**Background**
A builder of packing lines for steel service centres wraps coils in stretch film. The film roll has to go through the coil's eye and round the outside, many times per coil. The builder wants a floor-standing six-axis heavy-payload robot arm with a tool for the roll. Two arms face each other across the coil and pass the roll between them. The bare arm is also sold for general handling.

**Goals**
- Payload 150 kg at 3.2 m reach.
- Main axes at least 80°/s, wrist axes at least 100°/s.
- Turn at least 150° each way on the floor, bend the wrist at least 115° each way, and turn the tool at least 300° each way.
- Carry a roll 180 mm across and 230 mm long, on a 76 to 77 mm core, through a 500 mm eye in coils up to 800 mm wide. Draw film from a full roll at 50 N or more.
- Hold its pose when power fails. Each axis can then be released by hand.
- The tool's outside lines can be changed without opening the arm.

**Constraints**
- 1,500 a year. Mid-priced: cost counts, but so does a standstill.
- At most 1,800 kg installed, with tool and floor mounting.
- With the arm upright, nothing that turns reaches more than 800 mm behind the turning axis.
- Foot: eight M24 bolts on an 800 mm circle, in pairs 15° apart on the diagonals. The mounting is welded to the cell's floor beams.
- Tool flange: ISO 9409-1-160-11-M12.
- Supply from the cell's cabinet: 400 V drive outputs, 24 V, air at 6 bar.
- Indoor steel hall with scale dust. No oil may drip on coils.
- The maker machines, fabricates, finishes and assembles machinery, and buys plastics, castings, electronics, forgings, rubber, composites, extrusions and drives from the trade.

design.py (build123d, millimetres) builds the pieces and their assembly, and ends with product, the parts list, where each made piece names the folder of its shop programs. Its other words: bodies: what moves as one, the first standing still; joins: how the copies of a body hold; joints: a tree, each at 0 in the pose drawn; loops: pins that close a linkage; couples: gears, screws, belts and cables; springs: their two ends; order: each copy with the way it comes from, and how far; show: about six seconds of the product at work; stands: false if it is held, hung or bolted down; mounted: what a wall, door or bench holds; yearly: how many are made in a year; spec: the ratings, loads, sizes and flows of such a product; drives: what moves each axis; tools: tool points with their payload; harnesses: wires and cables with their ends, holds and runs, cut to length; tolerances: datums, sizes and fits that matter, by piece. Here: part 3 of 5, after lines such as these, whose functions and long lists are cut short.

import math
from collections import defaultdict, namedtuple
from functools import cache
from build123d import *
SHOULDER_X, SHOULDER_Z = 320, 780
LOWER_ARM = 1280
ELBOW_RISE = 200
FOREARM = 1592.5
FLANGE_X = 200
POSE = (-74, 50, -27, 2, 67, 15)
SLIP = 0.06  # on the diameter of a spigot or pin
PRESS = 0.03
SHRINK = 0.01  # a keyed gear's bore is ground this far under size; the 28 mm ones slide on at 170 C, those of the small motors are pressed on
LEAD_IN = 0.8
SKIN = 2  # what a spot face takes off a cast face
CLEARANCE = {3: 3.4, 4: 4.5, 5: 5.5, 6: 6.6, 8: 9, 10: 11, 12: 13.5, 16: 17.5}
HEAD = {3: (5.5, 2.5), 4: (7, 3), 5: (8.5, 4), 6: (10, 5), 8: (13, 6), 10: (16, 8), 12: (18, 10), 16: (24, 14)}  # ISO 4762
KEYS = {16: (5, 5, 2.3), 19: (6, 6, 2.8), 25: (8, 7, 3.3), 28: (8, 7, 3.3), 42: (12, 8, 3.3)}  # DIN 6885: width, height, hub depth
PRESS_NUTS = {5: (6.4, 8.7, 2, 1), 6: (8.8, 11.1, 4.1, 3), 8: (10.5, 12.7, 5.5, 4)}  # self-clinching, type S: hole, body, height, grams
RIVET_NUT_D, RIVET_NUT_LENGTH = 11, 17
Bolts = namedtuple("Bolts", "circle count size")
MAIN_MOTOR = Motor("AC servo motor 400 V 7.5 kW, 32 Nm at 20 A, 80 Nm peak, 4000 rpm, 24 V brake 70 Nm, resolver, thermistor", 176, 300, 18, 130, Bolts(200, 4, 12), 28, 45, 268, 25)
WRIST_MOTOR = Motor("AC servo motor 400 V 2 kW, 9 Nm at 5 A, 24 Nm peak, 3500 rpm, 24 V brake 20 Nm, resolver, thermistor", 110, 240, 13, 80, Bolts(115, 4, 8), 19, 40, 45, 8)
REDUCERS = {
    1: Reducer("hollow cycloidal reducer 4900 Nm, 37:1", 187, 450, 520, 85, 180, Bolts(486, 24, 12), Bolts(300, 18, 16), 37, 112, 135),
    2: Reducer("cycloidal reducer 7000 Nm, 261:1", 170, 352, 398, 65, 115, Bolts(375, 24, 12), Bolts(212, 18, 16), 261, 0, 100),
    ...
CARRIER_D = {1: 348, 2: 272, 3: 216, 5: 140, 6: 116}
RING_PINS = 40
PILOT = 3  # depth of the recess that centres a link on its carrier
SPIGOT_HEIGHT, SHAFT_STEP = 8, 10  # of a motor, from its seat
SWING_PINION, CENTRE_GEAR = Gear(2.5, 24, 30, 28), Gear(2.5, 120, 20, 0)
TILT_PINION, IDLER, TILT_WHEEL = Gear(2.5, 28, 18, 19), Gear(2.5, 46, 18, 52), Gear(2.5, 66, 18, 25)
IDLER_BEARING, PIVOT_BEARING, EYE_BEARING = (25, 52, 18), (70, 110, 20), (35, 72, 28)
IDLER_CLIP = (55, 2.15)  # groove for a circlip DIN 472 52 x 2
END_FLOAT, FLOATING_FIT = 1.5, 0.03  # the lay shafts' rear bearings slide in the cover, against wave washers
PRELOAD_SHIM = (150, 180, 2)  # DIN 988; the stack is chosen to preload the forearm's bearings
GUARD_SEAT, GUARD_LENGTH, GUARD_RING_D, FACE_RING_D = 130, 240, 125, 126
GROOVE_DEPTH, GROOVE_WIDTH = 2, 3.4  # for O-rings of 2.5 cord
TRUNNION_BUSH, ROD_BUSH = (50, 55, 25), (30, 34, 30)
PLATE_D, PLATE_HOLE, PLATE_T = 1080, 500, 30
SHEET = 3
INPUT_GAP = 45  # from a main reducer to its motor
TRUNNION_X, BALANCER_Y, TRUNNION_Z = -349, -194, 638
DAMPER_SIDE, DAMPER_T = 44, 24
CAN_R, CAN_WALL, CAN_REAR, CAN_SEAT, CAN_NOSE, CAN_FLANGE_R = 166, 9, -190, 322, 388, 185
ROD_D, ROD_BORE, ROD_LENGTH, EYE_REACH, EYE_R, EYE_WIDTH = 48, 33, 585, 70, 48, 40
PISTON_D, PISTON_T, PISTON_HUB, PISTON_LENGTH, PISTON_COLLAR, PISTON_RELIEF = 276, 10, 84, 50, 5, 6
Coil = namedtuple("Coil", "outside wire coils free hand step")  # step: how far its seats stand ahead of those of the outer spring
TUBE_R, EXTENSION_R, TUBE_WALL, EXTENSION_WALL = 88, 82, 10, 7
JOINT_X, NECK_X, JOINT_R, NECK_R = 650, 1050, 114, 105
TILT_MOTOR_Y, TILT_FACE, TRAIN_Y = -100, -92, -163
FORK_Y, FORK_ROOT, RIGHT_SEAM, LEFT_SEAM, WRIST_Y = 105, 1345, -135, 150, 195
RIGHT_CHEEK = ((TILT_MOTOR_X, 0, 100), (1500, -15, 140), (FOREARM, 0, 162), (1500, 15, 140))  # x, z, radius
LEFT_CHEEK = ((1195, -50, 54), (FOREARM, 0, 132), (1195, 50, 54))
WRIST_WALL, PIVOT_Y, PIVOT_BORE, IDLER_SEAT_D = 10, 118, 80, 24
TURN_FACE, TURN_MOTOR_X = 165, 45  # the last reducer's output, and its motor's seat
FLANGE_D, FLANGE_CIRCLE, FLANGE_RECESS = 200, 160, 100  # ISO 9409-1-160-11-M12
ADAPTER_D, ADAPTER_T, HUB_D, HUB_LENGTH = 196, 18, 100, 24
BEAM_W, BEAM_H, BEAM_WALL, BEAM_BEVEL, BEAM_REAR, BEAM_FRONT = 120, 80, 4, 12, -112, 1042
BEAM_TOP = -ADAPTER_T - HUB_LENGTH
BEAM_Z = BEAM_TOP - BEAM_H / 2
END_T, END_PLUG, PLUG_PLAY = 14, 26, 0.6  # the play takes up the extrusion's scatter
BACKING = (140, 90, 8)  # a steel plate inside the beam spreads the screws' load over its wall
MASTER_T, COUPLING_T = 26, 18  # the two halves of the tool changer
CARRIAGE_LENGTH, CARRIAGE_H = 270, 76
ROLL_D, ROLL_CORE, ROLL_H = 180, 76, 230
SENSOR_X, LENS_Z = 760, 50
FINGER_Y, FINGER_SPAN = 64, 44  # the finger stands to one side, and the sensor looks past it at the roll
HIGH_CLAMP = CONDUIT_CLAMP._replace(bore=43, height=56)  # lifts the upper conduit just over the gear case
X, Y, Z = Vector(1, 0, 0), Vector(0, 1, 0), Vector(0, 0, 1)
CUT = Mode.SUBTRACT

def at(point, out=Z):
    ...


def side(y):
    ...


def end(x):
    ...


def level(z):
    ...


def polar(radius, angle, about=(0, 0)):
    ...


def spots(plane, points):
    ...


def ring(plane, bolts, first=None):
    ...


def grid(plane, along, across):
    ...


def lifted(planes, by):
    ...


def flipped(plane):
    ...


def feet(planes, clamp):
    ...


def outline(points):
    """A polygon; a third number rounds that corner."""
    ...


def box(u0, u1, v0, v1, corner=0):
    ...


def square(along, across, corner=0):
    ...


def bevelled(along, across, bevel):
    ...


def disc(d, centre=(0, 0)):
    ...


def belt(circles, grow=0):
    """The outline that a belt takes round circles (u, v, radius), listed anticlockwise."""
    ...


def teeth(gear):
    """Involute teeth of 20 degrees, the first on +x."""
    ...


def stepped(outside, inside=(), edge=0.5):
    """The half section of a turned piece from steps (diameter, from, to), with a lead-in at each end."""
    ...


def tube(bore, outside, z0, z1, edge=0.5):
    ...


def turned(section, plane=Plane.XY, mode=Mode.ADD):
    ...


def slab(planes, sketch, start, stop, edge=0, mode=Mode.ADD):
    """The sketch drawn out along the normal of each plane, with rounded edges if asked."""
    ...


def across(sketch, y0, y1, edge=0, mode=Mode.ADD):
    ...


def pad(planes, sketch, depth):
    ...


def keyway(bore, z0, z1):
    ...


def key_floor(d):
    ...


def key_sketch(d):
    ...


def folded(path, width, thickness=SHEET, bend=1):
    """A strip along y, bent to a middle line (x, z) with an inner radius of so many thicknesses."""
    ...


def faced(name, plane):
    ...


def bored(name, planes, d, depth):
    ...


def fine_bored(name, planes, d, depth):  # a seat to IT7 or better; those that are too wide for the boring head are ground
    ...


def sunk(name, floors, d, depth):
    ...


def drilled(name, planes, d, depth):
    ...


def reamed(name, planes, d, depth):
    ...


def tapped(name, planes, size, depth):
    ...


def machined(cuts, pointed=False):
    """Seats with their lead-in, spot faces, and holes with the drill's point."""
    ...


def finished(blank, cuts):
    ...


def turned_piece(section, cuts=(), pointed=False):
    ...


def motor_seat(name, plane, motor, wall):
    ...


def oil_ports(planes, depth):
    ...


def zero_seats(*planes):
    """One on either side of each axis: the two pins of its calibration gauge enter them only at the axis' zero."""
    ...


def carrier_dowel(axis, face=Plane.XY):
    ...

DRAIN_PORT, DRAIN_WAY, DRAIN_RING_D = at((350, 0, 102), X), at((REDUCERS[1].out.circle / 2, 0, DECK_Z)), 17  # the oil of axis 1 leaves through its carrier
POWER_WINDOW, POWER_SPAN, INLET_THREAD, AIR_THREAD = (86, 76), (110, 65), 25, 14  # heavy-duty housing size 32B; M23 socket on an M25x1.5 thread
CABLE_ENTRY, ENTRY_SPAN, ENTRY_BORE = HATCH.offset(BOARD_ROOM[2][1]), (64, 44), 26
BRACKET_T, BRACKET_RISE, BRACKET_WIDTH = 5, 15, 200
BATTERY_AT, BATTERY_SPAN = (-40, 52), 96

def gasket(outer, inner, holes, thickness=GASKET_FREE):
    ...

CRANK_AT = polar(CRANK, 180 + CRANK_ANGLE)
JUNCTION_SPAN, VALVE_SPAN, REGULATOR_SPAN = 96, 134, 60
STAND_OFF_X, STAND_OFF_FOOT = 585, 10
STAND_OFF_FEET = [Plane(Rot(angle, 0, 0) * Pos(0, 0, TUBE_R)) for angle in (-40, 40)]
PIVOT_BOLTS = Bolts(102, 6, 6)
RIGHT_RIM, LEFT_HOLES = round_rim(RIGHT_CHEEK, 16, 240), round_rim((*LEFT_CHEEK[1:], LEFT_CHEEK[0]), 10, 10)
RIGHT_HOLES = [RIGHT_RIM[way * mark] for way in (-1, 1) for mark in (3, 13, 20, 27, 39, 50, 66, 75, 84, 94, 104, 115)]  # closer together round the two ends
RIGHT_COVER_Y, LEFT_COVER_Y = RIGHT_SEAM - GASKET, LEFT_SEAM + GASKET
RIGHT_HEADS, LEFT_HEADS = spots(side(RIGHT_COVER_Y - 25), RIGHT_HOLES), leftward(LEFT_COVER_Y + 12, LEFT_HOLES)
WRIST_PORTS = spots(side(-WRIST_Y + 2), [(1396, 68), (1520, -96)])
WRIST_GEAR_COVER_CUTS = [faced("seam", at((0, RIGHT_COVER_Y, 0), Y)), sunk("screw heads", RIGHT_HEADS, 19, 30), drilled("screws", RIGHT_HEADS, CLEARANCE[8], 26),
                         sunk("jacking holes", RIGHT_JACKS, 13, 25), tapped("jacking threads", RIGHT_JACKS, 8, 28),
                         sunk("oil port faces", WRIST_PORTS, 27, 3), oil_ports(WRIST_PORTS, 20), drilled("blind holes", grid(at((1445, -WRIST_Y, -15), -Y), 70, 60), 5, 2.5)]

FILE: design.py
WRIST_CABLE_COVER_CUTS = [faced("seam", side(LEFT_COVER_Y)), sunk("screw heads", LEFT_HEADS, 13, 25), drilled("screws", LEFT_HEADS, CLEARANCE[6], 13),
                          drilled("blind holes", grid(at((1445, WRIST_Y, 0), Y), 70, 60), 5, 2)]


@cache
def wrist_gear_cover_casting():
    with BuildPart() as cover:
        loft([side(y) * belt(RIGHT_CHEEK, grow) for y, grow in ((RIGHT_COVER_Y, 0), (-161, -9), (-180, -21), (-WRIST_Y, -38))])
        loft([side(y) * belt(RIGHT_CHEEK, grow) for y, grow in ((RIGHT_COVER_Y + 1, -29), (-176, -32), (-188, -42))], ruled=True, mode=CUT)
        boss = at((FOREARM, -WRIST_Y, 0), -Y)
        turned([(0, -2), (60, -2), (56, 4, 2), (0, 4)], boss)
        turned([(0, -8), (55, -8), (50, -3, 2), (0, -3)], boss, CUT)  # cored out behind, so that the wall stays even
        for port in WRIST_PORTS:
            turned([(0, -2), (16, -2), (15, -15), (0, -15)], port)
    return cover.part


def make_wrist_gear_cover():
    return finished(wrist_gear_cover_casting(), WRIST_GEAR_COVER_CUTS)


@cache
def wrist_cable_cover_casting():
    with BuildPart() as cover:
        loft([side(y) * belt(LEFT_CHEEK, grow) for y, grow in ((LEFT_COVER_Y, 0), (163, -5.5), (182, -15), (WRIST_Y, -28))])
        loft([side(y) * belt(LEFT_CHEEK, grow) for y, grow in ((LEFT_COVER_Y - 1, -20), (180, -23), (WRIST_Y - 6, -32))], ruled=True, mode=CUT)
    return cover.part


def make_wrist_cable_cover():
    return finished(wrist_cable_cover_casting(), WRIST_CABLE_COVER_CUTS)


def make_wrist_gear_gasket():
    return gasket(belt(RIGHT_CHEEK), belt(RIGHT_CHEEK, -30), [(RIGHT_HOLES, CLEARANCE[8])])


def make_wrist_cable_gasket():
    return gasket(belt(LEFT_CHEEK), belt(LEFT_CHEEK, -20), [(LEFT_HOLES, CLEARANCE[6])])


TILT_HUB, TILT_BEARING_FACE = at((0, TILT_FACE - PILOT, 0), -Y), at((0, -TILT_FACE, 0), Y)
TURN_SEAT, TURN_PORT, TURN_ZERO = at((TURN_MOTOR_X, 0, 0), -X), at((84, 0, 93)), at((94, 0, -FLANGE_D / 2 - 2), -Z)
STAY_SPAN = 30
TURN_SEAT_SIDE = 96
TURN_CASE_SEAT = end(TURN_FACE - REDUCERS[6].far)
TILT_OUT = at((0, TILT_FACE, 0), Y)
POST_HOLES = [polar(REDUCERS[5].out.circle / 2, post + way * 11) for post in (30, 150, 270) for way in (-1, 1)]
HUB_DOWEL = polar(REDUCERS[5].out.circle / 2, 90)  # it sets the hub's turn, and the screws carry the torque by friction
HUB_BOSS_R, HUB_BOSS_HEIGHT = 12, 32  # from the carrier's face; the bosses keep the screw holes blind against the oil
TILT_DOWEL = flipped(spots(TILT_OUT, [HUB_DOWEL])[0])
TILT_CUTS = [
    faced("reducer seat", TURN_CASE_SEAT), fine_bored("reducer pilot", TURN_CASE_SEAT, REDUCERS[6].body, 14), tapped("reducer screws", ring(TURN_CASE_SEAT, REDUCERS[6].case), 8, 14),
    *motor_seat("motor 6", TURN_SEAT, WRIST_MOTOR, 26), faced("hub", TILT_HUB), fine_bored("carrier pilot", TILT_HUB, CARRIER_D[5], PILOT),
    tapped("carrier screws", [flipped(hole) for hole in spots(TILT_OUT, POST_HOLES)], REDUCERS[5].out.size, 20), reamed("carrier dowel", [TILT_DOWEL], 12, 13),
    faced("bearing side", TILT_BEARING_FACE), fine_bored("pivot bearing seat", TILT_BEARING_FACE, *PIVOT_BEARING[1:]),
    sunk("oil port face", [TURN_PORT], 27, SKIN), oil_ports([TURN_PORT], 26), zero_seats(at((0, 78, 76)), TURN_ZERO), tapped("stay screws", grid(TURN_ZERO, 0, STAY_SPAN), 6, 13)]


@cache
def tilt_housing_casting():
    front = TURN_CASE_SEAT.origin.X
    with BuildPart() as housing:
        turned([(0, TURN_MOTOR_X + 4), (84, TURN_MOTOR_X + 4, 10), (91, 80), (91, front), (0, front)], Plane.YZ)
        with BuildPart():  # the cup rises round the motor, open in a U at top and bottom
            turned([(75, -4), (85, -4), (87, TURN_MOTOR_X + 22), (75, TURN_MOTOR_X + 22)], Plane.YZ)
            slab(Plane.XY, box(-100, TURN_MOTOR_X + 2, -62, 62, 48), -100, 100, mode=CUT)
        cheek = belt([(0, 0, 76), (90, -25, 12), (90, 25, 12)])
        across(cheek, -88, -68)
        across(cheek, 68, 88)
        pad(TILT_HUB, disc(150), 10)
        for pair in zip(POST_HOLES[::2], POST_HOLES[1::2]):
            slab(TILT_OUT, belt([(*hole, HUB_BOSS_R) for hole in pair]), 10, HUB_BOSS_HEIGHT)
        pad(TILT_BEARING_FACE, disc(140), 8)
        pad(TURN_PORT.offset(SKIN), disc(34), 14)
        pad(TURN_ZERO, square(32, 50, 8), 24)
        across(box(-80, -73, -40, 40), -100, 100, mode=CUT)  # flats to stand on the machine
        slab(Plane.YZ, disc(140), TURN_MOTOR_X + 25, front + 1, mode=CUT)
        across(disc(96), 60, 100, mode=CUT)
        pad(TURN_SEAT, square(TURN_SEAT_SIDE, TURN_SEAT_SIDE, 6), 8)
    return housing.part


def make_tilt_housing():
    return finished(tilt_housing_casting(), TILT_CUTS)


# The reducer alone locates axis 5: the bearing's inner ring floats on the pivot, clear of its shoulder
PIVOT_JOURNAL, PIVOT_SHOULDER, PIVOT_TIP = PIVOT_BEARING[0] - 0.02, END_FLOAT - TILT_FACE - PIVOT_Y, -TILT_FACE - PIVOT_Y - 19
WRIST_PIVOT = stepped([(PIVOT_JOURNAL, PIVOT_TIP, PIVOT_SHOULDER), (PIVOT_BORE - SLIP, PIVOT_SHOULDER, 0), (118, 0, 6)], [(58, PIVOT_TIP, 6)], 1)
WRIST_PIVOT_CUTS = [drilled("screws", ring(level(6), PIVOT_BOLTS), CLEARANCE[6], 7)]
IDLER_RISE = RIGHT_SEAM - TRAIN_Y
IDLER_TOP, IDLER_SCREW_Z = IDLER_RISE + IDLER_BEARING[2], 27
IDLER_PIN = stepped([(IDLER_SEAT_D - 0.02, -7, 1), (IDLER_BEARING[0] - 0.02, 1, IDLER_TOP), (32, IDLER_TOP, IDLER_TOP + 4)],
                    [(CLEARANCE[10], -7, IDLER_SCREW_Z), (17, IDLER_SCREW_Z, IDLER_TOP + 4)])  # its head clamps the inner ring on the spacer
IDLER_SPACER = tube(IDLER_BEARING[0] + 0.2, 32, 0, IDLER_RISE)
FLANGE_T = FLANGE_X - TURN_FACE
TOOL_FLANGE = stepped([(FLANGE_D, -FLANGE_T - PILOT, 0)], [(CARRIER_D[6], -FLANGE_T - PILOT, -FLANGE_T), (40, -FLANGE_T, -8), (FLANGE_RECESS, -8, 0)], 1)
FLANGE_DOWEL, *FLANGE_HOLES = ring(Plane.XY, Bolts(FLANGE_CIRCLE, 12, 12), 0)
FLANGE_HEADS = ring(level(-19), REDUCERS[6].out)
TOOL_FLANGE_CUTS = [sunk("screw heads", FLANGE_HEADS, 18, 11), drilled("carrier screws", FLANGE_HEADS, CLEARANCE[10], 16.5),
                    tapped("tool threads", FLANGE_HOLES, 12, 20), reamed("tool dowel", [FLANGE_DOWEL], 12, 14)]
FLANGE_JIG_CUTS = [reamed("carrier dowel", [flipped(carrier_dowel(6, level(-FLANGE_T)))], 8, 13), zero_seats(Plane(Rot(0, 0, 15) * at((FLANGE_D / 2, 0, -FLANGE_T / 2), X).location))]


def make_wrist_pivot():
    return turned_piece(WRIST_PIVOT, WRIST_PIVOT_CUTS)


def make_idler_pin():
    return turned_piece(IDLER_PIN)


def make_idler_spacer():
    return turned_piece(IDLER_SPACER)


def make_tool_flange():
    return finished(turned_piece(TOOL_FLANGE, TOOL_FLANGE_CUTS, pointed=True), FLANGE_JIG_CUTS)


# ---- Film beam

ADAPTER = stepped([(HUB_D - SLIP, BEAM_TOP, -ADAPTER_T), (ADAPTER_D, -ADAPTER_T, 0), (FLANGE_RECESS - SLIP, 0, 6)], edge=1)
ADAPTER_GRIP = 6
ADAPTER_HEADS = [flipped(hole.offset(-ADAPTER_GRIP)) for hole in FLANGE_HOLES[::2]]
ADAPTER_FACE = at((0, 0, BEAM_TOP), -Z)
BEAM_SCREWS, BEAM_DOWELS = ring(ADAPTER_FACE, Bolts(76, 6, 10), 0), grid(ADAPTER_FACE, 0, 68)
ADAPTER_CUTS = [sunk("screw heads", ADAPTER_HEADS, 20, ADAPTER_T - ADAPTER_GRIP), drilled("flange screws", ADAPTER_HEADS, CLEARANCE[12], ADAPTER_GRIP + 1),
                reamed("dowel", [FLANGE_DOWEL], 12, 11), tapped("beam screws", BEAM_SCREWS, 10, 22), reamed("beam dowels", BEAM_DOWELS, 8, 14)]

# A rotary feed-through on the adapter's hub lets axis 6 turn right round under the conduit, which ends at its head, just over the beam's tail
RING_TOP, RING_LOW, ROTOR_D = -ADAPTER_T - 1, BEAM_TOP + 5.5, 120
OUTLETS, OUTLET_D = [flipped(spot) for spot in spots(level(BEAM_TOP), [polar(86, angle) for angle in (0, -16, 16)])], 14  # they reach into the beam, which so turns the rotor
HEAD_AT, HEAD_SLANT, HEAD_RISE, HEAD_ROOM = (-262, -48, 0), 45, 54, 40
GLAND_THREAD, GLAND_LENGTH = 50, 30  # M50x1.5
HEAD_MOUTH = Plane(Pos(HEAD_AT) * Rot(0, 0, HEAD_SLANT) * Rot(0, HEAD_RISE - 90, 0) * Pos(0, 0, 26))
STAY_SEAT = Plane((0, -TURN_ZERO.origin.Z, (RING_TOP + RING_LOW) / 2), Z, Y)
STAY_LENGTH = FLANGE_X - TURN_ZERO.origin.X - STAY_SEAT.origin.Z
STAY_HOLES = [(x, way * STAY_SPAN / 2) for x in (0, STAY_LENGTH) for way in (-1, 1)]

BEAM_ENDS = [at((BEAM_REAR, 0, BEAM_Z), -X), at((BEAM_FRONT, 0, BEAM_Z), X)]
END_SCREWS = [at((way * (BEAM_W / 2 - BEAM_WALL), v, -END_PLUG / 2), X * way) for way in (-1, 1) for v in (-18, 18)]
END_HEADS = [Plane(face.location * hole.location).offset(BEAM_WALL) for face in BEAM_ENDS for hole in END_SCREWS]
END_SPAN = (88, 36)
CAP_T = 8
SENSOR_SEAT, SENSOR_HOLE = at((SENSOR_X, 0, BEAM_TOP)), at((SENSOR_X - 116, 0, BEAM_TOP))
SENSOR_PATH, SENSOR_WIDTH, SENSOR_FEET = [(-76, BRACKET_T / 2), (76, BRACKET_T / 2), (76, 78)], 52, [(-62, 0), (48, 0)]
FILM_SENSOR_SEAT, COIL_SENSOR_SEAT, SENSOR_SPAN = Plane((SENSOR_PATH[1][0] - BRACKET_T / 2, 0, LENS_Z), Z, -X), at((-12, 0, BRACKET_T)), 38
FILM_SOCKET, COIL_SOCKET = at((3, 0, 51)), at((-34, 0, 18), -X)
SENSOR_BRACKET_CUTS = [tapped("coil sensor screws", grid(COIL_SENSOR_SEAT, SENSOR_SPAN, 0), 4, BRACKET_T + 2)]
POST_SEAT = at((BEAM_FRONT - 65, 36, BEAM_TOP))
SENSOR_SCREWS, FINGER_SCREWS = spots(SENSOR_SEAT, SENSOR_FEET), grid(POST_SEAT, FINGER_SPAN, 0)
BEAM_CUTS = [drilled("key holes", lifted(BEAM_SCREWS, BEAM_H), 18, BEAM_WALL + 1), drilled("adapter screws", [flipped(hole) for hole in BEAM_SCREWS], CLEARANCE[10], BEAM_WALL + 1),
             drilled("end screws", END_HEADS, CLEARANCE[6], BEAM_WALL + 1), drilled("sensor leads", [SENSOR_HOLE], 24, BEAM_WALL + 1),
             drilled("outlets of the feed-through", [flipped(outlet) for outlet in OUTLETS], OUTLET_D + 0.5, BEAM_WALL + 1),
             drilled("rivet nuts", SENSOR_SCREWS + FINGER_SCREWS, RIVET_NUT_D, BEAM_WALL + 1), reamed("dowels", [flipped(hole) for hole in BEAM_DOWELS], 8, BEAM_WALL + 1)]
BACKING_CUTS = [drilled("screws", [flipped(hole) for hole in lifted(BEAM_SCREWS, BEAM_WALL)], CLEARANCE[10], BACKING[2] + 1),
                reamed("dowels", [flipped(hole) for hole in lifted(BEAM_DOWELS, BEAM_WALL)], 8, BACKING[2] + 1)]
BEAM_END_CUTS = [sunk("cable way", [level(-END_PLUG - 0.5)], 44, END_PLUG + END_T + 0.5), tapped("side screws", END_SCREWS, 6, 15), tapped("face screws", grid(level(END_T), *END_SPAN), 8, 15)]
FINGER_T, FINGER_WIDTH, FINGER_BEND = 8, 80, 2
FINGER_PATH = [(-35, FINGER_T / 2), (70, FINGER_T / 2), (70, 200)]

# The carriage has a changer plate at either end
CARRIAGE_X = BEAM_FRONT + END_T + MASTER_T + COUPLING_T
ROLL_X, CARRIAGE_TOP = CARRIAGE_X + CARRIAGE_LENGTH / 2, BEAM_Z + CARRIAGE_H / 2
CARRIAGE_W, CARRIAGE_WALL, CARRIAGE_DECK, CARRIAGE_BEVELS, WELL_LENGTH, WELL_DEPTH = BEAM_W + 16, 12, 10, (8, 4), 140, 6
CARRIAGE_POCKET = (CARRIAGE_LENGTH - 2 * CARRIAGE_WALL, BEAM_W, 9.5)
CARRIAGE_ENDS, COUPLING_SPAN = [at((ROLL_X + way * CARRIAGE_LENGTH / 2, 0, BEAM_Z), X * way) for way in (-1, 1)], (84, 28)
COUPLING_SCREWS = [hole for face in CARRIAGE_ENDS for hole in grid(face, *COUPLING_SPAN)]
SPINDLE_SEAT = at((ROLL_X, 0, CARRIAGE_TOP - WELL_DEPTH))
CARRIAGE_CUTS = [tapped("changer screws", COUPLING_SCREWS, 8, CARRIAGE_WALL + 3), drilled("axle screw", [SPINDLE_SEAT], CLEARANCE[12], CARRIAGE_DECK + 1)]

# Two hollow rubber rings grip a 3 inch core of 76 to 77 mm, squeezed by 25 to 20 %: 250 N along it, or 9.5 N m, at the least
# A spring of 315 N and the roll's weight press the spindle on its lining: 8.0 N m with the washer, or 89 N of film; 60 N with the roll hanging
LINING, ROLL_Z, SPINDLE_FLOOR, SPINDLE_TOP = (96, 126, 3), 36, 125, 200
THRUST_WASHER, BRAKE_SPRING, BRAKE_SPRING_FITTED = (18, 48, 3), Coil(28, 4, 5, 48, "right", 0), 39.7
GRIP_ROOT, GRIP_CORD, GRIP_WIDTH, GRIP_ZS = 61, 10, 11, (90, 180)
SPINDLE = stepped([(130, LINING[2], ROLL_Z), (ROLL_CORE - 1, ROLL_Z, SPINDLE_TOP)], [(ROD_BUSH[1], LINING[2], SPINDLE_FLOOR), (52, SPINDLE_FLOOR, SPINDLE_TOP)], 1.5)
AXLE_THREAD = 36
AXLE = stepped([(ROD_BUSH[0] - 0.02, 0, SPINDLE_FLOOR - 3), (16, SPINDLE_FLOOR - 3, SPINDLE_TOP - 8)], edge=1)
AXLE_CUTS = [tapped("end thread", [at((0, 0, 0), -Z)], 12, 30)]


def make_tool_adapter():
    return turned_piece(ADAPTER, ADAPTER_CUTS, pointed=True)


def beam_section(inset=0):
    return bevelled(BEAM_W - 2 * inset, BEAM_H - 2 * inset, BEAM_BEVEL - 0.6 * inset)


def beam_outline():
    """With the extrusion's centre groove along its top."""
    return (beam_section() - outline([(0, BEAM_H / 2 - 0.8), (1.6, BEAM_H / 2 + 0.8), (-1.6, BEAM_H / 2 + 0.8)])).face()


def make_beam():
    with BuildPart() as beam:
        slab(BEAM_ENDS[1], beam_outline(), BEAM_REAR - BEAM_FRONT, 0)
        slab(BEAM_ENDS[1], beam_section(BEAM_WALL), BEAM_REAR - BEAM_FRONT, 0, mode=CUT)
        machined(BEAM_CUTS)
    return beam.part


def make_backing_plate():
    with BuildPart() as plate:
        slab(ADAPTER_FACE.offset(BEAM_WALL), square(*BACKING[:2], 8), 0, BACKING[2])
        machined(BACKING_CUTS)
    return plate.part


def plug_sketch():
    return bevelled(BEAM_W - 2 * BEAM_WALL - PLUG_PLAY, BEAM_H - 2 * BEAM_WALL - PLUG_PLAY, BEAM_BEVEL - 1.5)


def make_beam_end():
    with BuildPart() as block:
        slab(Plane.XY, beam_section(), 0, END_T)
        slab(Plane.XY, plug_sketch(), -END_PLUG, 0)
        chamfer(block.edges().group_by(Axis.Z)[0], LEAD_IN)
        machined(BEAM_END_CUTS)
    return block.part


def make_beam_cap():
    with BuildPart() as cap:
        slab(Plane.XY, beam_section(), 0, CAP_T)
        slab(grid(Plane.XY, *END_SPAN), disc(CLEARANCE[8]), 0, CAP_T, mode=CUT)
    return cap.part


def make_torque_stay():  # keeps the feed-through's stator from turning
    with BuildPart() as stay:
        slab(Plane.XY, box(-10, STAY_LENGTH + 14, -25, 25, 8), 0, BRACKET_T)
        slab(spots(Plane.XY, STAY_HOLES), disc(CLEARANCE[6] + 0.4), 0, BRACKET_T, mode=CUT)
        slab(Plane.XY, disc(12, (STAY_LENGTH, 0)), 0, BRACKET_T, mode=CUT)  # for the calibration gauge
    return stay.part


def make_sensor_bracket():
    with BuildPart() as bracket:
        folded(SENSOR_PATH, SENSOR_WIDTH, BRACKET_T)
        slab(spots(Plane.XY, SENSOR_FEET), disc(CLEARANCE[8]), 0, BRACKET_T, mode=CUT)
        slab(grid(FILM_SENSOR_SEAT, SENSOR_SPAN, 0), disc(5), -BRACKET_T, 0, mode=CUT)
        slab(FILM_SENSOR_SEAT, square(22, 24, 4), -BRACKET_T, 0, mode=CUT)  # the film sensor looks through it
        machined(SENSOR_BRACKET_CUTS)
    return bracket.part


def make_film_finger():
    with BuildPart() as finger:
        folded(FINGER_PATH, FINGER_WIDTH, FINGER_T, FINGER_BEND)
        slab(grid(at((0, POST_SEAT.origin.Y - FINGER_Y, 0)), FINGER_SPAN, 0), disc(CLEARANCE[8]), 0, FINGER_T, mode=CUT)
        x, top = FINGER_PATH[-1]
        notch = outline([(-28, top), (-4, top - 20, 10), (-4, top - 36, 3), (4, top - 36, 3), (4, top - 20, 10), (28, top)])
        slab(end(x), notch, -FINGER_T, FINGER_T, mode=CUT)  # the film's tail wedges in it
    return finger.part


def make_roll_carriage():
    top = at((ROLL_X, 0, CARRIAGE_TOP))
    with BuildPart() as carriage:
        pad(top, square(CARRIAGE_LENGTH, CARRIAGE_W), CARRIAGE_H)
        for rank, bevel in zip((-1, 0), CARRIAGE_BEVELS):
            chamfer(carriage.edges().filter_by(Axis.X).group_by(Axis.Z)[rank], bevel)
        slab(top, square(WELL_LENGTH, CARRIAGE_W), -WELL_DEPTH, 0, mode=CUT)
        slab(top, square(*CARRIAGE_POCKET), -CARRIAGE_H, -WELL_DEPTH - CARRIAGE_DECK, mode=CUT)
        machined(CARRIAGE_CUTS)
    return carriage.part


def make_roll_spindle():
    with BuildPart() as spindle:
        turned(SPINDLE)
        for z in GRIP_ZS:
            turned(tube(GRIP_ROOT, ROLL_CORE, z - GRIP_WIDTH / 2, z + GRIP_WIDTH / 2, 0), mode=CUT)
    return spindle.part


def make_spindle_axle():
    return turned_piece(AXLE, AXLE_CUTS)


# ---- Bought motors

def motor_section(motor, shrink=0):
    half = motor.side / 2 - shrink
    flat = (motor.bolts.circle / 2 - HEAD[motor.bolts.size][0] / 2 - 1.5 - shrink) * math.sqrt(2) - half
    return outline([(*corner, 4) for corner in ((half, -flat), (half, flat), (flat, half), (-flat, half), (-half, flat), (-half, -flat), (-flat, -half), (flat, -half))])


def motor_bore(motor):
    return round(0.74 * motor.bolts.circle)


def journal(motor):
    return 5 * (motor.shaft // 5 + 1)


def motor_bearing_zs(motor):
    return -14, -0.66 * motor.length


def motor_sockets(motor):
    """For power and brake, and for the resolver."""
    places = ((0, -13), (10, 26)) if motor is MAIN_MOTOR else ((10, -10), (10, 13))
    return [at((motor.side / 2 + rise, y, -motor.socket), X) for rise, y in places]


PLUG_SIDE, PLUG_T, PLUG_INSERT = 46, 20, 26
RESOLVER_END = 18  # behind the case
LOW_CAP, LOW_CAP_SKIRT = ((0, 0, 63), (42, 0, 46)), 22  # motor 6 has a low, rounded cap, with room for its terminals on the left


def plug_screws(plane=Plane.XY):
    return spots(plane, [(way * 17, way * 17) for way in (-1, 1)])


def add_sockets(motor):
    power, resolver = motor_sockets(motor)
    turned(stepped([(16, -18, -6), (12, -6, 0)]), resolver)
    if motor is MAIN_MOTOR:
        slab(power, disc(PLUG_INSERT + 0.4), -11, 0, mode=CUT)
        slab(plug_screws(power), disc(5), -12, 0, mode=CUT)
    else:
        turned(stepped([(21, -18, -6), (17, -6, 0)]), power)


def make_motor_plug():
    with BuildPart() as hood:
        slab(Plane.XY, square(PLUG_SIDE, PLUG_SIDE, 6), 0, PLUG_T / 2)
        turned(stepped([(PLUG_INSERT, -10, 0), (PLUG_INSERT + 4, 0, PLUG_T)], edge=1))
        slab(plug_screws(), disc(CLEARANCE[5]), 0, PLUG_T, mode=CUT)
    return hood.part


def o_ring_groove(d, z):
    turned(tube(d - 2 * GROOVE_DEPTH, d + 1, z - GROOVE_WIDTH / 2, z + GROOVE_WIDTH / 2, 0), mode=CUT)


def make_o_ring(d):
    with BuildPart() as seal:
        Torus(d / 2 - 0.75, 1.25)
    return seal.part


def make_motor_case(motor):
    back = -0.8 * motor.length
    with BuildPart() as case:
        slab(Plane.XY, motor_section(motor, 1), back, -motor.flange)
        flutes = [Plane(Rot(0, 0, angle) * Pos(motor.side / 2, way * motor.side / 9)) for angle in range(0, 360, 90) for way in (-1, 1)]
        slab(flutes, square(8, motor.side / 14), back + 8, -motor.flange - 14, mode=CUT)
        slab(Plane.XY, square(motor.side, motor.side, 14), -motor.flange, 0)
        turned(stepped([(motor.spigot - SLIP, -1, SPIGOT_HEIGHT)]))
        o_ring_groove(motor.spigot, 4)
        slab(ring(Plane.XY, motor.bolts), disc(CLEARANCE[motor.bolts.size]), -motor.flange, 0, mode=CUT)
        wall, seat, bore = motor_bearing_zs(motor)[1], 2 * journal(motor), motor_bore(motor)
        turned(stepped([(bore, back, wall), (seat, wall, wall + 12), (bore, wall + 12, -20), (seat, -20, -2), (journal(motor) + 1, -2, SPIGOT_HEIGHT)], edge=0), mode=CUT)
        if -motor.socket > back:
            add_sockets(motor)
    return case.part


def make_motor_cap(motor):
    front, back = -0.8 * motor.length, -motor.length
    with BuildPart() as cap:
        slab(Plane.XY, motor_section(motor), back, front, 3)
        turned([(0, front), (motor_bore(motor) / 2, front), (motor_bore(motor) / 2, back + 6), (31, back + 6), (31, front - 6), (26, front - 6), (26, back + 6), (0, back + 6)], mode=CUT)
        seam = Face(square(2 * motor.side, 2 * motor.side).outer_wire(), [motor_section(motor, 1).outer_wire()])
        slab(Plane.XY, seam, back + 5, back + 6, mode=CUT)  # its lid, with four sunk screws
        for head in ring(level(back), Bolts(motor.side - 20, 4, 5), 0):
            turned(tube(8.5, 10.5, 0, 3, 0), head, CUT)
            slab(head, hexagon(4), 0, 3, mode=CUT)
        if -motor.socket < front:
            add_sockets(motor)
    return cap.part


def make_low_cap(motor):
    front = -0.8 * motor.length
    back, rim = front - RESOLVER_END - 6, front + LOW_CAP_SKIRT
    with BuildPart() as cap:
        slab(Plane.XY, belt(LOW_CAP), back, rim)
        fillet(cap.edges().group_by(Axis.Z)[0], 15)
        slab(Plane.XY, motor_section(motor, 0.5), front, rim, mode=CUT)
        slab(Plane.XY, disc(52), back + 4, front, mode=CUT)
        slab(Plane.XY, box(20, 50, -24, 24, 8), back + 4, front, mode=CUT)
        slab(ring(Plane.XY, motor.bolts), disc(15), back, rim, mode=CUT)  # ways for the key to the motor's screws
    return cap.part


def make_stator(motor):
    bore, z0, z1 = motor_bore(motor), motor_bearing_zs(motor)[1] + 16, -24
    with BuildPart() as stator:
        turned(stepped([(0.9 * bore, z0, z0 + 14), (bore, z0 + 14, z1 - 14), (0.9 * bore, z1 - 14, z1)], [(0.6 * bore, z0, z1)], 2))
        slab([Plane.XY.rotated((0, 0, 30 * k)) for k in range(12)], box(0.28 * bore, 0.42 * bore, -2, 2), z0 + 14, z1 - 14, mode=CUT)
    return stator.part


def add_key(d, z0, z1):
    slab(Plane.XY, box(0, key_floor(d) + KEYS[d][1], -KEYS[d][0] / 2 + 0.01, KEYS[d][0] / 2 - 0.01), z0, z1)


def make_rotor(motor):
    front, rear = motor_bearing_zs(motor)
    d = journal(motor)
    with BuildPart() as rotor:
        turned(stepped([(d, -0.8 * motor.length - RESOLVER_END, rear + 12.1), (d + 6, rear + 12.1, rear + 30), (0.6 * motor_bore(motor) - 2, rear + 30, -38), (d + 6, -38, front - 0.1),
                        (d, front - 0.1, SHAFT_STEP), (motor.shaft + 0.01, SHAFT_STEP, motor.reach)]))
        add_key(motor.shaft, motor.reach - 24, motor.reach - 2)
    return rotor.part


def make_motor_bearing(motor):
    return turned_piece(tube(journal(motor) + SLIP, 2 * journal(motor), 0, 12))


def make_brake(motor):
    back, front, bore = -0.79 * motor.length, motor_bearing_zs(motor)[1], motor_bore(motor)
    return turned_piece(stepped([(bore - 6, back, back + 5), (bore - 20, back + 5, back + 9), (bore - 6, back + 9, front)], [(journal(motor) + 1, back, front)]))


def make_resolver(motor):
    return turned_piece(tube(journal(motor) + 1, 52, -0.8 * motor.length - RESOLVER_END, -0.8 * motor.length - 2))


# ---- Bought reducers

CRANK_ANGLES, POST_ANGLES = (90, 210, 330), (30, 150, 270)
Layout = namedtuple("Layout", "pins pin throw cranks spur seat")


def layout(axis):
    """Radii of the pin circle, a pin, the throw, the crank circle, a spur gear and the bearing seat."""
    unit = REDUCERS[axis]
    pins, first_stage = 0.43 * unit.body, (unit.ratio - 1) / RING_PINS
    cranks = (0.66 if unit.bore else 0.55) * pins
    return Layout(pins, 0.04 * pins, 0.016 * pins, cranks, cranks * min(first_stage / (1 + first_stage), 0.85), 0.465 * unit.body)


def depth(axis, share):
    return -share * REDUCERS[axis].length


def o_ring_z(axis):
    return 4 - REDUCERS[axis].near if axis == 5 else -3.5 - REDUCERS[axis].far


def crank_spots(axis):
    return spots(Plane.XY, [polar(layout(axis).cranks, angle) for angle in CRANK_ANGLES])


def add_posts(axis, grow, z0, z1, mode=Mode.ADD):
    pins = layout(axis).pins
    post = belt([(*polar(0.64 * pins, way * 11), 0.13 * pins) for way in (-1, 1)], grow)
    slab([Plane.XY.rotated((0, 0, angle)) for angle in POST_ANGLES], post, z0, z1, mode=mode)


def add_collar(axis, play):
    slab(Plane.XY, disc(REDUCERS[axis].bore + 18 + 2 * play), depth(axis, 0.72) - play, depth(axis, 0.68) + play)


def make_reducer_case(axis):
    unit, lay = REDUCERS[axis], layout(axis)
    back = min(depth(axis, 0.82), -unit.far - 7)
    with BuildPart() as case:
        turned(stepped([(unit.body - SLIP, back, -unit.far), (unit.flange, -unit.far, -unit.near), (unit.body - SLIP, -unit.near, -5)],
                       [(2 * lay.seat, back, depth(axis, 0.64)), (2 * lay.pins, depth(axis, 0.64), depth(axis, 0.32)), (2 * lay.seat, depth(axis, 0.32), -5)]))
        o_ring_groove(unit.body, o_ring_z(axis))
        slab(ring(Plane.XY, unit.case), disc(CLEARANCE[unit.case.size]), -unit.far, -unit.near, mode=CUT)
        slab(ring(Plane.XY, Bolts(2 * lay.pins, RING_PINS, 0), 0), disc(2 * lay.pin), depth(axis, 0.64), depth(axis, 0.32))
    return case.part


def make_carrier(axis):
    unit, lay, d = REDUCERS[axis], layout(axis), CARRIER_D[axis] - SLIP
    with BuildPart() as carrier:
        add_posts(axis, 0, depth(axis, 0.7), depth(axis, 0.3))
        turned(stepped([(d, depth(axis, 0.32), 0)]))
        turned(stepped([(d, depth(axis, 0.8), depth(axis, 0.64))]))
        with BuildPart(mode=CUT):
            slab(crank_spots(axis), disc(0.22 * lay.pins + 0.1), depth(axis, 0.8), depth(axis, 0.24))
            turned(stepped([(unit.bore + 12, depth(axis, 0.8), depth(axis, 0.6)), (unit.bore, depth(axis, 0.6), 0)] if unit.bore else [(12, depth(axis, 0.8), depth(axis, 0.2))], edge=0))
            add_collar(axis, 0.05)
        if axis == 5:
            slab(spots(Plane.XY, POST_HOLES), disc(CLEARANCE[unit.out.size]), depth(axis, 0.8), 0, mode=CUT)
            slab(Plane.XY, disc(12.02, HUB_DOWEL), -13, 0, mode=CUT)
            turned(tube(FACE_RING_D - 5, FACE_RING_D + 2, -2, 0, 0), mode=CUT)
        else:
            slab(ring(Plane.XY, unit.out), disc(unit.out.size), depth(axis, 0.23), 0, mode=CUT)
            slab(carrier_dowel(axis), disc(8), -13, 0, mode=CUT)
        if axis == 1:
            slab(Plane.XY, disc(10, (DRAIN_WAY.origin.X, 0)), depth(axis, 0.32), 0, mode=CUT)
    return carrier.part


def make_cycloid_disc(axis):
    lay, lobes, thickness = layout(axis), RING_PINS - 1, -depth(axis, 0.15)

    def rim(lobe):
        slow, fast = (Vector(*polar(1, turns * 360 * lobe / lobes)) for turns in (1, RING_PINS))
        return slow * lay.pins - fast * lay.throw - (slow * lay.pins - fast * (RING_PINS * lay.throw)).normalized() * (lay.pin + 0.4)

    arcs = [Edge.make_three_point_arc(*(rim(k + share) for share in shares)) for k in range(lobes) for shares in ((-0.14, 0, 0.14), (0.14, 0.5, 0.86))]
    with BuildPart() as wheel:
        slab(Plane.XY, Face(Wire(arcs)), -thickness / 2, thickness / 2)
        with BuildPart(mode=CUT):
            slab(crank_spots(axis), disc(0.38 * lay.pins + 0.1), -thickness, thickness)
            slab(Plane.XY, disc(REDUCERS[axis].bore + 20), -thickness, thickness)
            add_posts(axis, lay.throw + 0.6, -thickness, thickness)
    return wheel.part


def make_crankshaft(axis):
    lay = layout(axis)
    with BuildPart() as crank:
        turned(stepped([(2 * lay.spur - 0.4, depth(axis, 0.94), depth(axis, 0.83)), (0.22 * lay.pins, depth(axis, 0.83), depth(axis, 0.245))]))
        slab(Plane.XY, disc(0.38 * lay.pins, (lay.throw, 0)), depth(axis, 0.478), depth(axis, 0.322))
        slab(Plane.XY, disc(0.38 * lay.pins, (-lay.throw, 0)), depth(axis, 0.638), depth(axis, 0.482))
    return crank.part


def motor_gap(axis):
    return TURN_FACE - REDUCERS[6].length - TURN_MOTOR_X if axis == 6 else INPUT_GAP


def make_input_gear(axis):
    unit, lay = REDUCERS[axis], layout(axis)
    sun = (2 * (lay.cranks - lay.spur) - 0.4, depth(axis, 0.95), depth(axis, 0.801))
    with BuildPart() as gear:
        if axis == 1:
            back = -unit.length - 1 - CENTRE_GEAR.width
            slab(Plane.XY, teeth(CENTRE_GEAR), back, back + CENTRE_GEAR.width)
            turned(stepped([(sun[0], back + 1, sun[2]), (unit.bore + 11.9, sun[2], depth(axis, 0.65))]))
            add_collar(axis, 0)
            slab(Plane.XY, disc(unit.bore), back, 0, mode=CUT)
        elif axis == 5:
            seat = TRAIN_Y - TILT_FACE
            turned(stepped([(TILT_WHEEL.bore + 0.01, seat - TILT_WHEEL.width, seat), (sun[0], seat, sun[2]), (11.9, sun[2], depth(axis, 0.21))]))
            add_collar(axis, 0)
            add_key(TILT_WHEEL.bore, seat - 17, seat - 1)
        else:
            motor, seat = WRIST_MOTOR if axis == 6 else MAIN_MOTOR, -unit.length - motor_gap(axis)
            turned(stepped([(motor.shaft + 16, seat + SHAFT_STEP, sun[1]), sun]))
            machined([bored("shaft seat", flipped(level(seat + SHAFT_STEP)), motor.shaft - SHRINK, motor.reach + 1 - SHAFT_STEP)])
            keyway(motor.shaft, seat, seat + motor.reach)
    return gear.part


def make_main_bearing(axis):
    inner, outer, width = CARRIER_D[axis] / 2, layout(axis).seat, -depth(axis, 0.15)
    land = (outer - inner) / 4
    return turned_piece([(inner, 0), (inner + land, 0), (inner + land, 2), (outer - land, 2), (outer - land, 0), (outer, 0), (outer, width), (outer - land, width),
                         (outer - land, width - 2), (inner + land, width - 2), (inner + land, width), (inner, width)])


def make_output_seal(axis):
    return make_lip_seal(CARRIER_D[axis] - SLIP, 2 * layout(axis).seat, -depth(axis, 0.08))


# ---- Bought bearings, seals, fittings and fasteners

def make_lip_seal(bore, outside, width):
    r, top = bore / 2, outside / 2
    return turned_piece([(r + 2, 0), (top, 0), (top, width), (top - 2.5, width), (top - 2.5, 2.5), (r + 4, 2.5), (r + 4, width), (r + 1.5, width), (r - 0.3, 0.7 * width)])


def make_ball_ring(bore, outside, width, inner):
    middle, ball = (bore + outside) / 4, min(0.14 * (outside - bore), 0.36 * width)
    with BuildPart() as race:
        turned(tube(bore, 2 * middle - 1.2 * ball, 0, width) if inner else tube(2 * middle + 1.2 * ball, outside + 0.02, 0, width))
        with Locations((0, 0, width / 2)):
            Torus(middle, ball if inner else ball + 0.04, mode=Mode.ADD if inner else CUT)
    return race.part

def make_roller_ring(bore, outside, width, inner):
    race = bore + (outside - bore) / 4
    if inner:
        return turned_piece(stepped([(race + 4, 0, 3), (race, 3, width)], [(bore - 0.01, 0, width)]))
    return turned_piece(stepped([(outside + 0.02, 0, width)], [(race + 16, 0, 3.05), (race + 0.04, 3.05, width - 3), (race + 16, width - 3, width)]))


def make_taper_cone(bore, outside, width):
    r, top = bore / 2, outside / 2
    return turned_piece([(r, 0, 1), (r + 14, 0), (r + 14, 6), (top - 4.05, 9), (top - 11.05, width - 3), (r + 9, width - 5), (r + 9, width), (r, width, 1)])


def make_taper_cup(bore, outside, width):
    top = outside / 2 + 0.02  # 0.04 tight, as in a P7 seat
    return turned_piece([(top - 4, 9), (top, 9), (top, width, 1), (top - 11, width), (top - 11, width - 3)])


def make_bush(bore, outside, length):
    return turned_piece(tube(bore + 0.04, outside + 0.02, 0, length, 0.3))


def make_key(d):
    with BuildPart() as key:
        slab(Plane.XY, key_sketch(d), 0, KEYS[d][1])
    return key.part


def hexagon(across_flats):
    return outline([polar(across_flats / math.sqrt(3), 60 * k) for k in range(6)])


def make_screw(size, length):
    head, key = HEAD[size]
    with BuildPart() as screw:
        turned(stepped([(size, -length, 0), (head, 0, size)], edge=0.08 * size))
        slab(Plane.XY, hexagon(key), 0.45 * size, size, mode=CUT)
    return screw.part


def make_anchor_bolt():
    with BuildPart() as bolt:
        turned(stepped([(24, -70, 1)]))
        slab(Plane.XY, hexagon(36), 0, 15)
    return bolt.part


def make_anchor_washer():
    return turned_piece(tube(25, 44, 0, 4, 0))


def make_dowel(d, length):
    return turned_piece(stepped([(d, 0, length)]))


def make_oil_plug():
    with BuildPart() as plug:
        turned(stepped([(20, -12, 0), (25, 0, 5)]))
        slab(Plane.XY, hexagon(10), -2, 5, mode=CUT)
    return plug.part


def make_leak_plug():
    with BuildPart() as plug:
        turned([(0, -12), (9, -12), (10, -11), (10, 0), (13.5, 0), (13.5, 3), (19, 3), (19, 12, 4), (0, 12)])
        slab(Plane.XY, hexagon(10), 5, 12, mode=CUT)
    return plug.part


def make_hexagon(thread, across_flats, height):
    with BuildPart() as nut:
        slab(Plane.XY, hexagon(across_flats), 0, height)
        slab(Plane.XY, disc(thread), 0, height, mode=CUT)
    return nut.part


def make_inlet(d):
    return turned_piece([(0, -20), (d / 2, -20), (d / 2, 0), (d / 2 + 6, 0), (d / 2 + 6, 5), (d / 2 + 1, 5), (d / 2 + 1, 26), (d / 2 - 2, 26), (d / 2 - 2, 10), (0, 10)])


def make_air_inlet():
    with BuildPart() as union:
        turned(stepped([(AIR_THREAD, -20, 16)]))
        slab(Plane.XY, hexagon(19), 0, 6)
        slab(Plane.XY, disc(4), -20, 16, mode=CUT)
    return union.part


def make_power_inlet():
    with BuildPart() as housing:
        slab(Plane.XY, square(124, 90, 5), 0, 4)
        slab(Plane.XY, square(94, 84, 5), 4, 29)
        slab(Plane.XY, square(84, 74, 2), -20, 0)
        slab(Plane.XY, square(*POWER_WINDOW, 2), 12, 29, mode=CUT)
        slab(grid(Plane.XY, *POWER_SPAN), disc(CLEARANCE[5]), 0, 4, mode=CUT)
    return housing.part


def make_cable_entry():
    with BuildPart() as entry:
        slab(Plane.XY, square(80, 60, 8), 0, 10)
        slab(Plane.XY, disc(ENTRY_BORE), 0, 10, mode=CUT)
        slab(grid(Plane.XY, *ENTRY_SPAN), disc(CLEARANCE[5]), 0, 10, mode=CUT)
    return entry.part


def make_washer(bore, outside, thickness):
    return turned_piece(tube(bore, outside, 0, thickness, 0))


def make_wave_washer(bearing):
    return make_washer(bearing[1] - 8, bearing[1] - 1, END_FLOAT)


def make_circlip():
    with BuildPart() as clip:
        slab(Plane.XY, disc(IDLER_CLIP[0]), 0, 2)
        slab(Plane.XY, disc(47.6, (1, 0)), 0, 2, mode=CUT)
        slab(Plane.XY, box(0, 30, -7, 7), 0, 2, mode=CUT)
    return clip.part


CHANGER_BOSS, CHANGER_PINS, MASTER_GRIP, COUPLING_GRIP = 40, 60, 12, 8


def make_changer_master():
    with BuildPart() as master:
        slab(Plane.XY, beam_section(2), 0, MASTER_T)
        turned(stepped([(CHANGER_BOSS - SLIP, 1, MASTER_T + COUPLING_T - 2)], edge=3))
        for pin in grid(level(MASTER_T), CHANGER_PINS, 0):
            turned([(0, 0), (3.97, 0), (3.97, 6), (2, 12), (0, 12)], pin)
        heads = grid(level(MASTER_GRIP), *END_SPAN)
        machined([sunk("heads", heads, 15, MASTER_T - MASTER_GRIP), drilled("screws", heads, CLEARANCE[8], MASTER_GRIP)])
    return master.part


def make_changer_plate():
    with BuildPart() as plate:
        slab(Plane.XY, beam_section(2), 0, COUPLING_T)
        machined([bored("socket", level(COUPLING_T), CHANGER_BOSS, COUPLING_T), bored("pin holes", grid(level(COUPLING_T), CHANGER_PINS, 0), 8, 14)])
        turned([(0, 0), (CHANGER_BOSS / 2 + 3, 0), (CHANGER_BOSS / 2 + 3, 8), (CHANGER_BOSS / 2, 11), (0, 11)], mode=CUT)
        heads = grid(level(COUPLING_GRIP), *COUPLING_SPAN)
        machined([sunk("heads", heads, 15, COUPLING_T - COUPLING_GRIP), drilled("screws", heads, CLEARANCE[8], COUPLING_GRIP)])
    return plate.part


def make_press_nut(size):
    hole, body, height, _ = PRESS_NUTS[size]
    return turned_piece(stepped([(hole + 0.02, -2, 0), (body, 0, height)], [(size, -2, height)], 0.2))


def make_rivet_nut():
    return turned_piece(stepped([(RIVET_NUT_D + 0.02, -RIVET_NUT_LENGTH, 0)], [(8, -RIVET_NUT_LENGTH, -8), (9, -8, 0)], 0.2))


def make_preload_shim():
    bore, outside, thickness = PRELOAD_SHIM
    return turned_piece(tube(bore + 0.1, outside, 0, thickness, 0))


def make_damper():
    with BuildPart() as damper:
        slab(Plane.XY, square(DAMPER_SIDE, DAMPER_SIDE, 6), 0, DAMPER_T, 2)
        turned(stepped([(CLEARANCE[8], 0, 8), (16, 8, DAMPER_T)], edge=0), mode=CUT)
    return damper.part


def clamp_foot(clamp):
    return clamp.size + 2


def make_clamp(clamp):
    outside = clamp.span - HEAD[clamp.size][0] - 5
    with BuildPart() as holder:
        top = clamp.height + outside / 2
        slab(Plane.YZ, outline([(-outside / 2, 0), (outside / 2, 0), (outside / 2, top, outside / 3), (-outside / 2, top, outside / 3)]), -clamp.width / 2, clamp.width / 2)
        slab(Plane.XY, square(clamp.width, clamp.span + 2 * clamp.size + 2, 4), 0, clamp_foot(clamp))
        slab(Plane.YZ, disc(clamp.bore, (0, clamp.height)), -clamp.width, clamp.width, mode=CUT)
        slab(feet([Plane.XY], clamp), disc(CLEARANCE[clamp.size]), 0, clamp_foot(clamp), mode=CUT)
    return holder.part


def make_post(post):
    with BuildPart() as holder:
        slab(Plane.XY, square(post.width, post.span + 22, 4), 0, 16)
        slab(Plane.YZ, belt([(0, 14, 7), (0, post.height, post.bore / 2 + 6)]), -post.width / 2, post.width / 2)
        slab(Plane.YZ, disc(post.bore, (0, post.height)), -post.width, post.width, mode=CUT)
        slab(feet([Plane.XY], post), disc(post.size), 0, 16, mode=CUT)
    return holder.part


STAND_OFF_R, SADDLE_WIDTH, BAND_WIDTH = 140, 26, 16
GUIDE_LOOP_X, GUIDE_LOOP_R, GUIDE_LOOP_ANGLE, GUIDE_BORE = 1068, 146, -32, 62


def add_band(radius, play=0, mode=Mode.ADD):
    circles = [(0, 0, radius), (0, 6, radius)]
    strip = Face(belt(circles, 0.8 + play).outer_wire(), [belt(circles).outer_wire()])
    slab(Plane.YZ, strip, -BAND_WIDTH / 2 - play, BAND_WIDTH / 2 + play, mode=mode)


def make_band(radius):
    with BuildPart() as band:
        add_band(radius)
    return band.part


def add_saddle(radius, height, bore, *more):
    for sketch in (belt([(0, radius - 10, 45), (0, height, 36)]), *more):
        slab(Plane.YZ, sketch, -SADDLE_WIDTH / 2, SADDLE_WIDTH / 2)
    for sketch in (disc(2 * radius), disc(bore, (0, height))):
        slab(Plane.YZ, sketch, -SADDLE_WIDTH, SADDLE_WIDTH, mode=CUT)


def make_stand_off():
    with BuildPart() as holder:
        slab(STAND_OFF_FEET, square(SADDLE_WIDTH, 36, 4), -4, STAND_OFF_FOOT)
        add_saddle(TUBE_R, STAND_OFF_R, HIGH_CLAMP.bore)
        slab(STAND_OFF_FEET, disc(CLEARANCE[6]), -4, STAND_OFF_FOOT, mode=CUT)
    return holder.part


def make_guide_loop():
    loop = [(10, GUIDE_LOOP_R + 52, 20), (75, GUIDE_LOOP_R - 10, 30)]
    with BuildPart() as holder:
        add_saddle(NECK_R, GUIDE_LOOP_R, GUIDE_BORE, belt(loop, 7))
        add_band(NECK_R, 0.1, CUT)
        slab(Plane.YZ, belt([(14, GUIDE_LOOP_R + 54, 17), loop[1]]), -SADDLE_WIDTH, SADDLE_WIDTH, mode=CUT)
    return holder.part


def make_conduit_gland():
    inside, grip = GLAND_THREAD / 2 - 3, HIGH_CLAMP.bore / 2
    return turned_piece([(inside, -14), (GLAND_THREAD / 2, -14), (GLAND_THREAD / 2, 0), (31, 0), (31, 18, 2), (27, GLAND_LENGTH, 2), (grip, GLAND_LENGTH, 2), (grip, 0), (inside, 0)])


def make_feed_through_stator():
    knee = (-246, 0, 20)  # its arm bends beyond the wrist's cover
    with BuildPart() as stator:
        turned(tube(ROTOR_D + 0.1, ADAPTER_D, RING_LOW, RING_TOP))
        for tip in ((-85, 0, 20), (*HEAD_AT[:2], 24)):
            slab(Plane.XY, belt([knee, tip]), RING_LOW, RING_TOP - 4)
        turned([(0, -56), (32, -56, 20), (32, 0), (0, 0)], HEAD_MOUTH)
        pad(STAY_SEAT, square(RING_TOP - RING_LOW - 1, 46), 16)
        slab(spots(STAY_SEAT, STAY_HOLES[:2]), disc(6), -14, 0, mode=CUT)
        slab(HEAD_MOUTH, disc(GLAND_THREAD), -HEAD_ROOM, 0, mode=CUT)
    return stator.part


def make_feed_through_rotor():
    with BuildPart() as rotor:
        turned(stepped([(ADAPTER_D, BEAM_TOP, RING_LOW - 0.1), (ROTOR_D, RING_LOW - 0.1, -ADAPTER_T - 0.3)], [(HUB_D, BEAM_TOP, -ADAPTER_T - 0.3)]))
        slab(OUTLETS, disc(OUTLET_D), 0, 2 * BEAM_WALL)
    return rotor.part


MODULE_H, VALVES_H, PORT_H = 54, 52, 10
MODULE_PORTS = {"tool port": (-36, 24), "valve port": (-6, 24), "module": (24, 24)}
VALVE_PORTS = [(22 * k, way * 10) for k in (-1, 0, 1) for way in (-1, 1)]
VALVE_FEED, VALVE_SOCKET = (47, -9), (-47, 0)
REGULATOR_PORTS = [at((way * 12, 22 + PORT_H, 22), Y) for way in (-1, 1)]


def make_junction_box():
    with BuildPart() as junction:
        slab(Plane.XY, square(122, 78, 8), 0, MODULE_H, 3)
        slab(Plane.XY, square(130, 90) - square(120, 76, 7), MODULE_H - 14, MODULE_H - 13, mode=CUT)  # the lid's seam
        slab(spots(Plane.XY, MODULE_PORTS.values()), disc(13), MODULE_H, MODULE_H + PORT_H)
        heads = grid(level(8), JUNCTION_SPAN, 0)
        machined([sunk("heads", heads, 12, MODULE_H - 8), drilled("screws", heads, CLEARANCE[6], 9)])
    return junction.part


def add_push_in(planes, hose):
    slab(planes, hexagon(hose + 8), -PORT_H - 1, -4)
    slab(planes, disc(hose + 6), -4, 0)
    slab(planes, disc(hose - 1.5), -PORT_H, 0, mode=CUT)


def make_valve_terminal():
    top = level(VALVES_H + PORT_H)
    with BuildPart() as terminal:
        slab(Plane.XY, square(VALVE_SPAN + 14, 24, 5), 0, 8)
        slab(spots(Plane.XY, [(x, 0) for x, _ in VALVE_PORTS[::2]]), square(20.5, 38, 3), 2, VALVES_H, 1.5)
        slab(grid(Plane.XY, 2 * VALVE_FEED[0], 0), square(26, 38, 4), 0, VALVES_H, 2)
        add_push_in(spots(top, VALVE_PORTS), 4)
        add_push_in(spots(top, [VALVE_FEED]), 6)
        pad(top, disc(13, VALVE_SOCKET), PORT_H)
        slab(level(VALVES_H), disc(12, (VALVE_FEED[0], -VALVE_FEED[1])), -3, 28, 2)  # silencer
        slab(grid(Plane.XY, VALVE_SPAN, 0), disc(CLEARANCE[6]), 0, 8, mode=CUT)
    return terminal.part


def make_air_regulator():
    with BuildPart() as regulator:
        slab(Plane.XY, square(REGULATOR_SPAN + 14, 24, 5), 0, 8)
        slab(Plane.XY, square(46, 44, 5), 0, 38, 2)
        turned([(0, 38), (8, 38), (8, 42), (20, 42), (20, 58, 2), (17, 58), (17, 56), (0, 56)])  # gauge
        turned([(0, 0), (14, 0), (14, 6), (12, 6), (12, 18, 3), (0, 18)], at((0, -22, 20), -Y))  # knob
        add_push_in(REGULATOR_PORTS, 6)
        slab(grid(Plane.XY, REGULATOR_SPAN, 0), disc(CLEARANCE[6]), 0, 8, mode=CUT)
    return regulator.part


def make_film_sensor():
    with BuildPart() as sensor:
        across(outline([(-26, 0, 3), (28, 0, 3), (28, 30, 10), (6, 48, 8), (-26, 32, 5)]), -20, 20, 2)
        pad(FILM_SOCKET, disc(10), 10)
        slab(Plane.XY, square(18, 20, 4), 0, 1, mode=CUT)  # its window
        slab(grid(Plane.XY, SENSOR_SPAN, 0), disc(4), 0, 10, mode=CUT)
    return sensor.part


def make_coil_sensor():
    with BuildPart() as sensor:
        slab(Plane.XY, square(56, 40, 5), 0, 30, 3)
        pad(COIL_SOCKET, disc(10), 8)
        for lens in spots(side(-20), [(x, 16) for x in (-10, 10)]):
            turned([(0, -1), (8, -1), (8, 4), (6, 4), (6, 2), (0, 2)], lens)
        heads = grid(level(7.5), SENSOR_SPAN, 0)
        machined([sunk("heads", heads, 8, 23), drilled("screws", heads, CLEARANCE[4], 8)])
    return sensor.part


def make_grommet():
    return turned_piece([(8, -6), (14, -6), (14, -BEAM_WALL), (12, -BEAM_WALL), (12, 0), (16, 0), (16, 4, 3), (8, 4, 2)])


def make_diamond_pin(d, length, shank):
    """A shank to press in, an undercut, and a g6 head that bears only along x."""
    with BuildPart() as pin:
        turned(stepped([(d + PRESS, 0, shank), (0.7 * d, shank, shank + 1), (d - 0.01, shank + 1, length)]))
        for way in (-1, 1):
            slab(Plane.XY, outline([(0, way * 0.42 * d), (d / 2, way * d / 7), (d / 2, way * d), (-d / 2, way * d), (-d / 2, way * d / 7)]), shank + 0.5, length, mode=CUT)
    return pin.part


def make_battery():
    with BuildPart() as battery:
        slab(Plane.XY, square(BATTERY_SPAN + 12, 32, 4), 0, 22, 2)
        slab(grid(Plane.XY, BATTERY_SPAN, 0), disc(3), 0, 8, mode=CUT)
    return battery.part


def make_button_boot():
    return turned_piece([(0, -4.5), (2, -4.5), (2, -1.5), (5.6, -1.5), (5.6, 0), (5, 0), (5, SHEET), (7, SHEET), (6, SHEET + 4, 2), (0, SHEET + 4)])


def make_grip_ring():
    with BuildPart() as grip:
        Torus((GRIP_ROOT + GRIP_CORD) / 2, GRIP_CORD / 2)
    return grip.part


def make_brake_spring():
    return make_washer(BRAKE_SPRING.outside - 2 * BRAKE_SPRING.wire, BRAKE_SPRING.outside, BRAKE_SPRING_FITTED)


def make_brake_nut():
    with BuildPart() as nut:
        slab(Plane.XY, disc(34), 0, 3)
        slab(Plane.XY, hexagon(24), 0, 18)
        slab(Plane.XY, disc(16), 0, 18, mode=CUT)
    return nut.part


def make_film_roll():
    return turned_piece(tube(ROLL_CORE, ROLL_D, 0, ROLL_H, 5))



FRAME = Pos(0, 0, PLATE_T)
BASE = FRAME * Rot(0, 0, -POSE[0])
ARM = FRAME * Pos(SHOULDER_X, 0, SHOULDER_Z) * Rot(0, POSE[1], 0)
ELBOW = ARM * Pos(0, 0, LOWER_ARM) * Rot(0, POSE[2], 0)
FORE = ELBOW * Pos(0, 0, ELBOW_RISE) * Rot(POSE[3], 0, 0)
TILT = FORE * Pos(FOREARM, 0, 0) * Rot(0, POSE[4], 0)
TOOL = TILT * Pos(FLANGE_X, 0, 0) * Rot(POSE[5], 0, 0) * Plane((0, 0, 0), Y, -X).location
STATOR = Plane((FLANGE_X, 0, 0), Y, -X).location  # the tool's axes in the tilt housing, with axis 6 at zero
CRANK_CENTRE = (ARM * Pos(CRANK_AT[0], BALANCER_Y, CRANK_AT[1])).position
TRUNNION = (FRAME * Pos(TRUNNION_X, BALANCER_Y, TRUNNION_Z)).position
CAN = at(TRUNNION, CRANK_CENTRE - TRUNNION).location
EYE_Z = (CRANK_CENTRE - TRUNNION).length
ROD_Z = EYE_Z - EYE_REACH - ROD_LENGTH
PISTON_Z = ROD_Z - PISTON_COLLAR
SPRING_FITTED = CAN_SEAT - PISTON_Z - PISTON_T
LINKS = {"base": BASE, "frame": FRAME, "lower arm": ARM, "elbow": ELBOW, "forearm": FORE, "tilt": TILT, "tool": TOOL, "can": CAN, "rod": CAN, "carriage": TOOL, "spindle": TOOL}
CHAIN = list(LINKS)[:7]

YELLOW = "#dcc214 paint"
PAINTED_OVER = {(6, 25), (8, 12), (8, 30), (8, 40), (8, 45), (10, 40), (12, 35), (12, 45), (12, 50), (12, 65), (12, 70), (12, 120), (16, 60)}  # screws
PLACES, BODIES = defaultdict(list), defaultdict(list, base=[])
JOINTS, COUPLES, JOINS, ORDER, SCREWS = [], [], [], [], {}


def point(link, *where):
    return list((LINKS[link] * Pos(*where)).position)


def heading(place, way):
    return (place * Pos(way)).position - place.position


def on(link, plane=Plane.XY):
    return LINKS[link] * (plane.location if isinstance(plane, Plane) else plane)


def put(name, body, *places):
    first = len(PLACES[name]) + 1
    PLACES[name] += places
    copies = [f"{name}-{first + k}" for k in range(len(places))]
    BODIES[body] += copies
    return copies


def step(copies, place, way=Z, travel=80):
    return {"put": copies, "from": list(heading(place, way)), "travel": travel}


def fit(name, link, planes=Plane.XY, way=Z, travel=80, into=None, how="press", body=None):
    """Copies of a piece on faces of a link, as one step of the assembly."""
    places = [on(link, plane) for plane in (planes if isinstance(planes, list) else [planes])]
    copies = put(name, body or link, *places)
    JOINS.extend([copy, into, how] for copy in copies if into)
    return step(copies, places[0], way, travel)
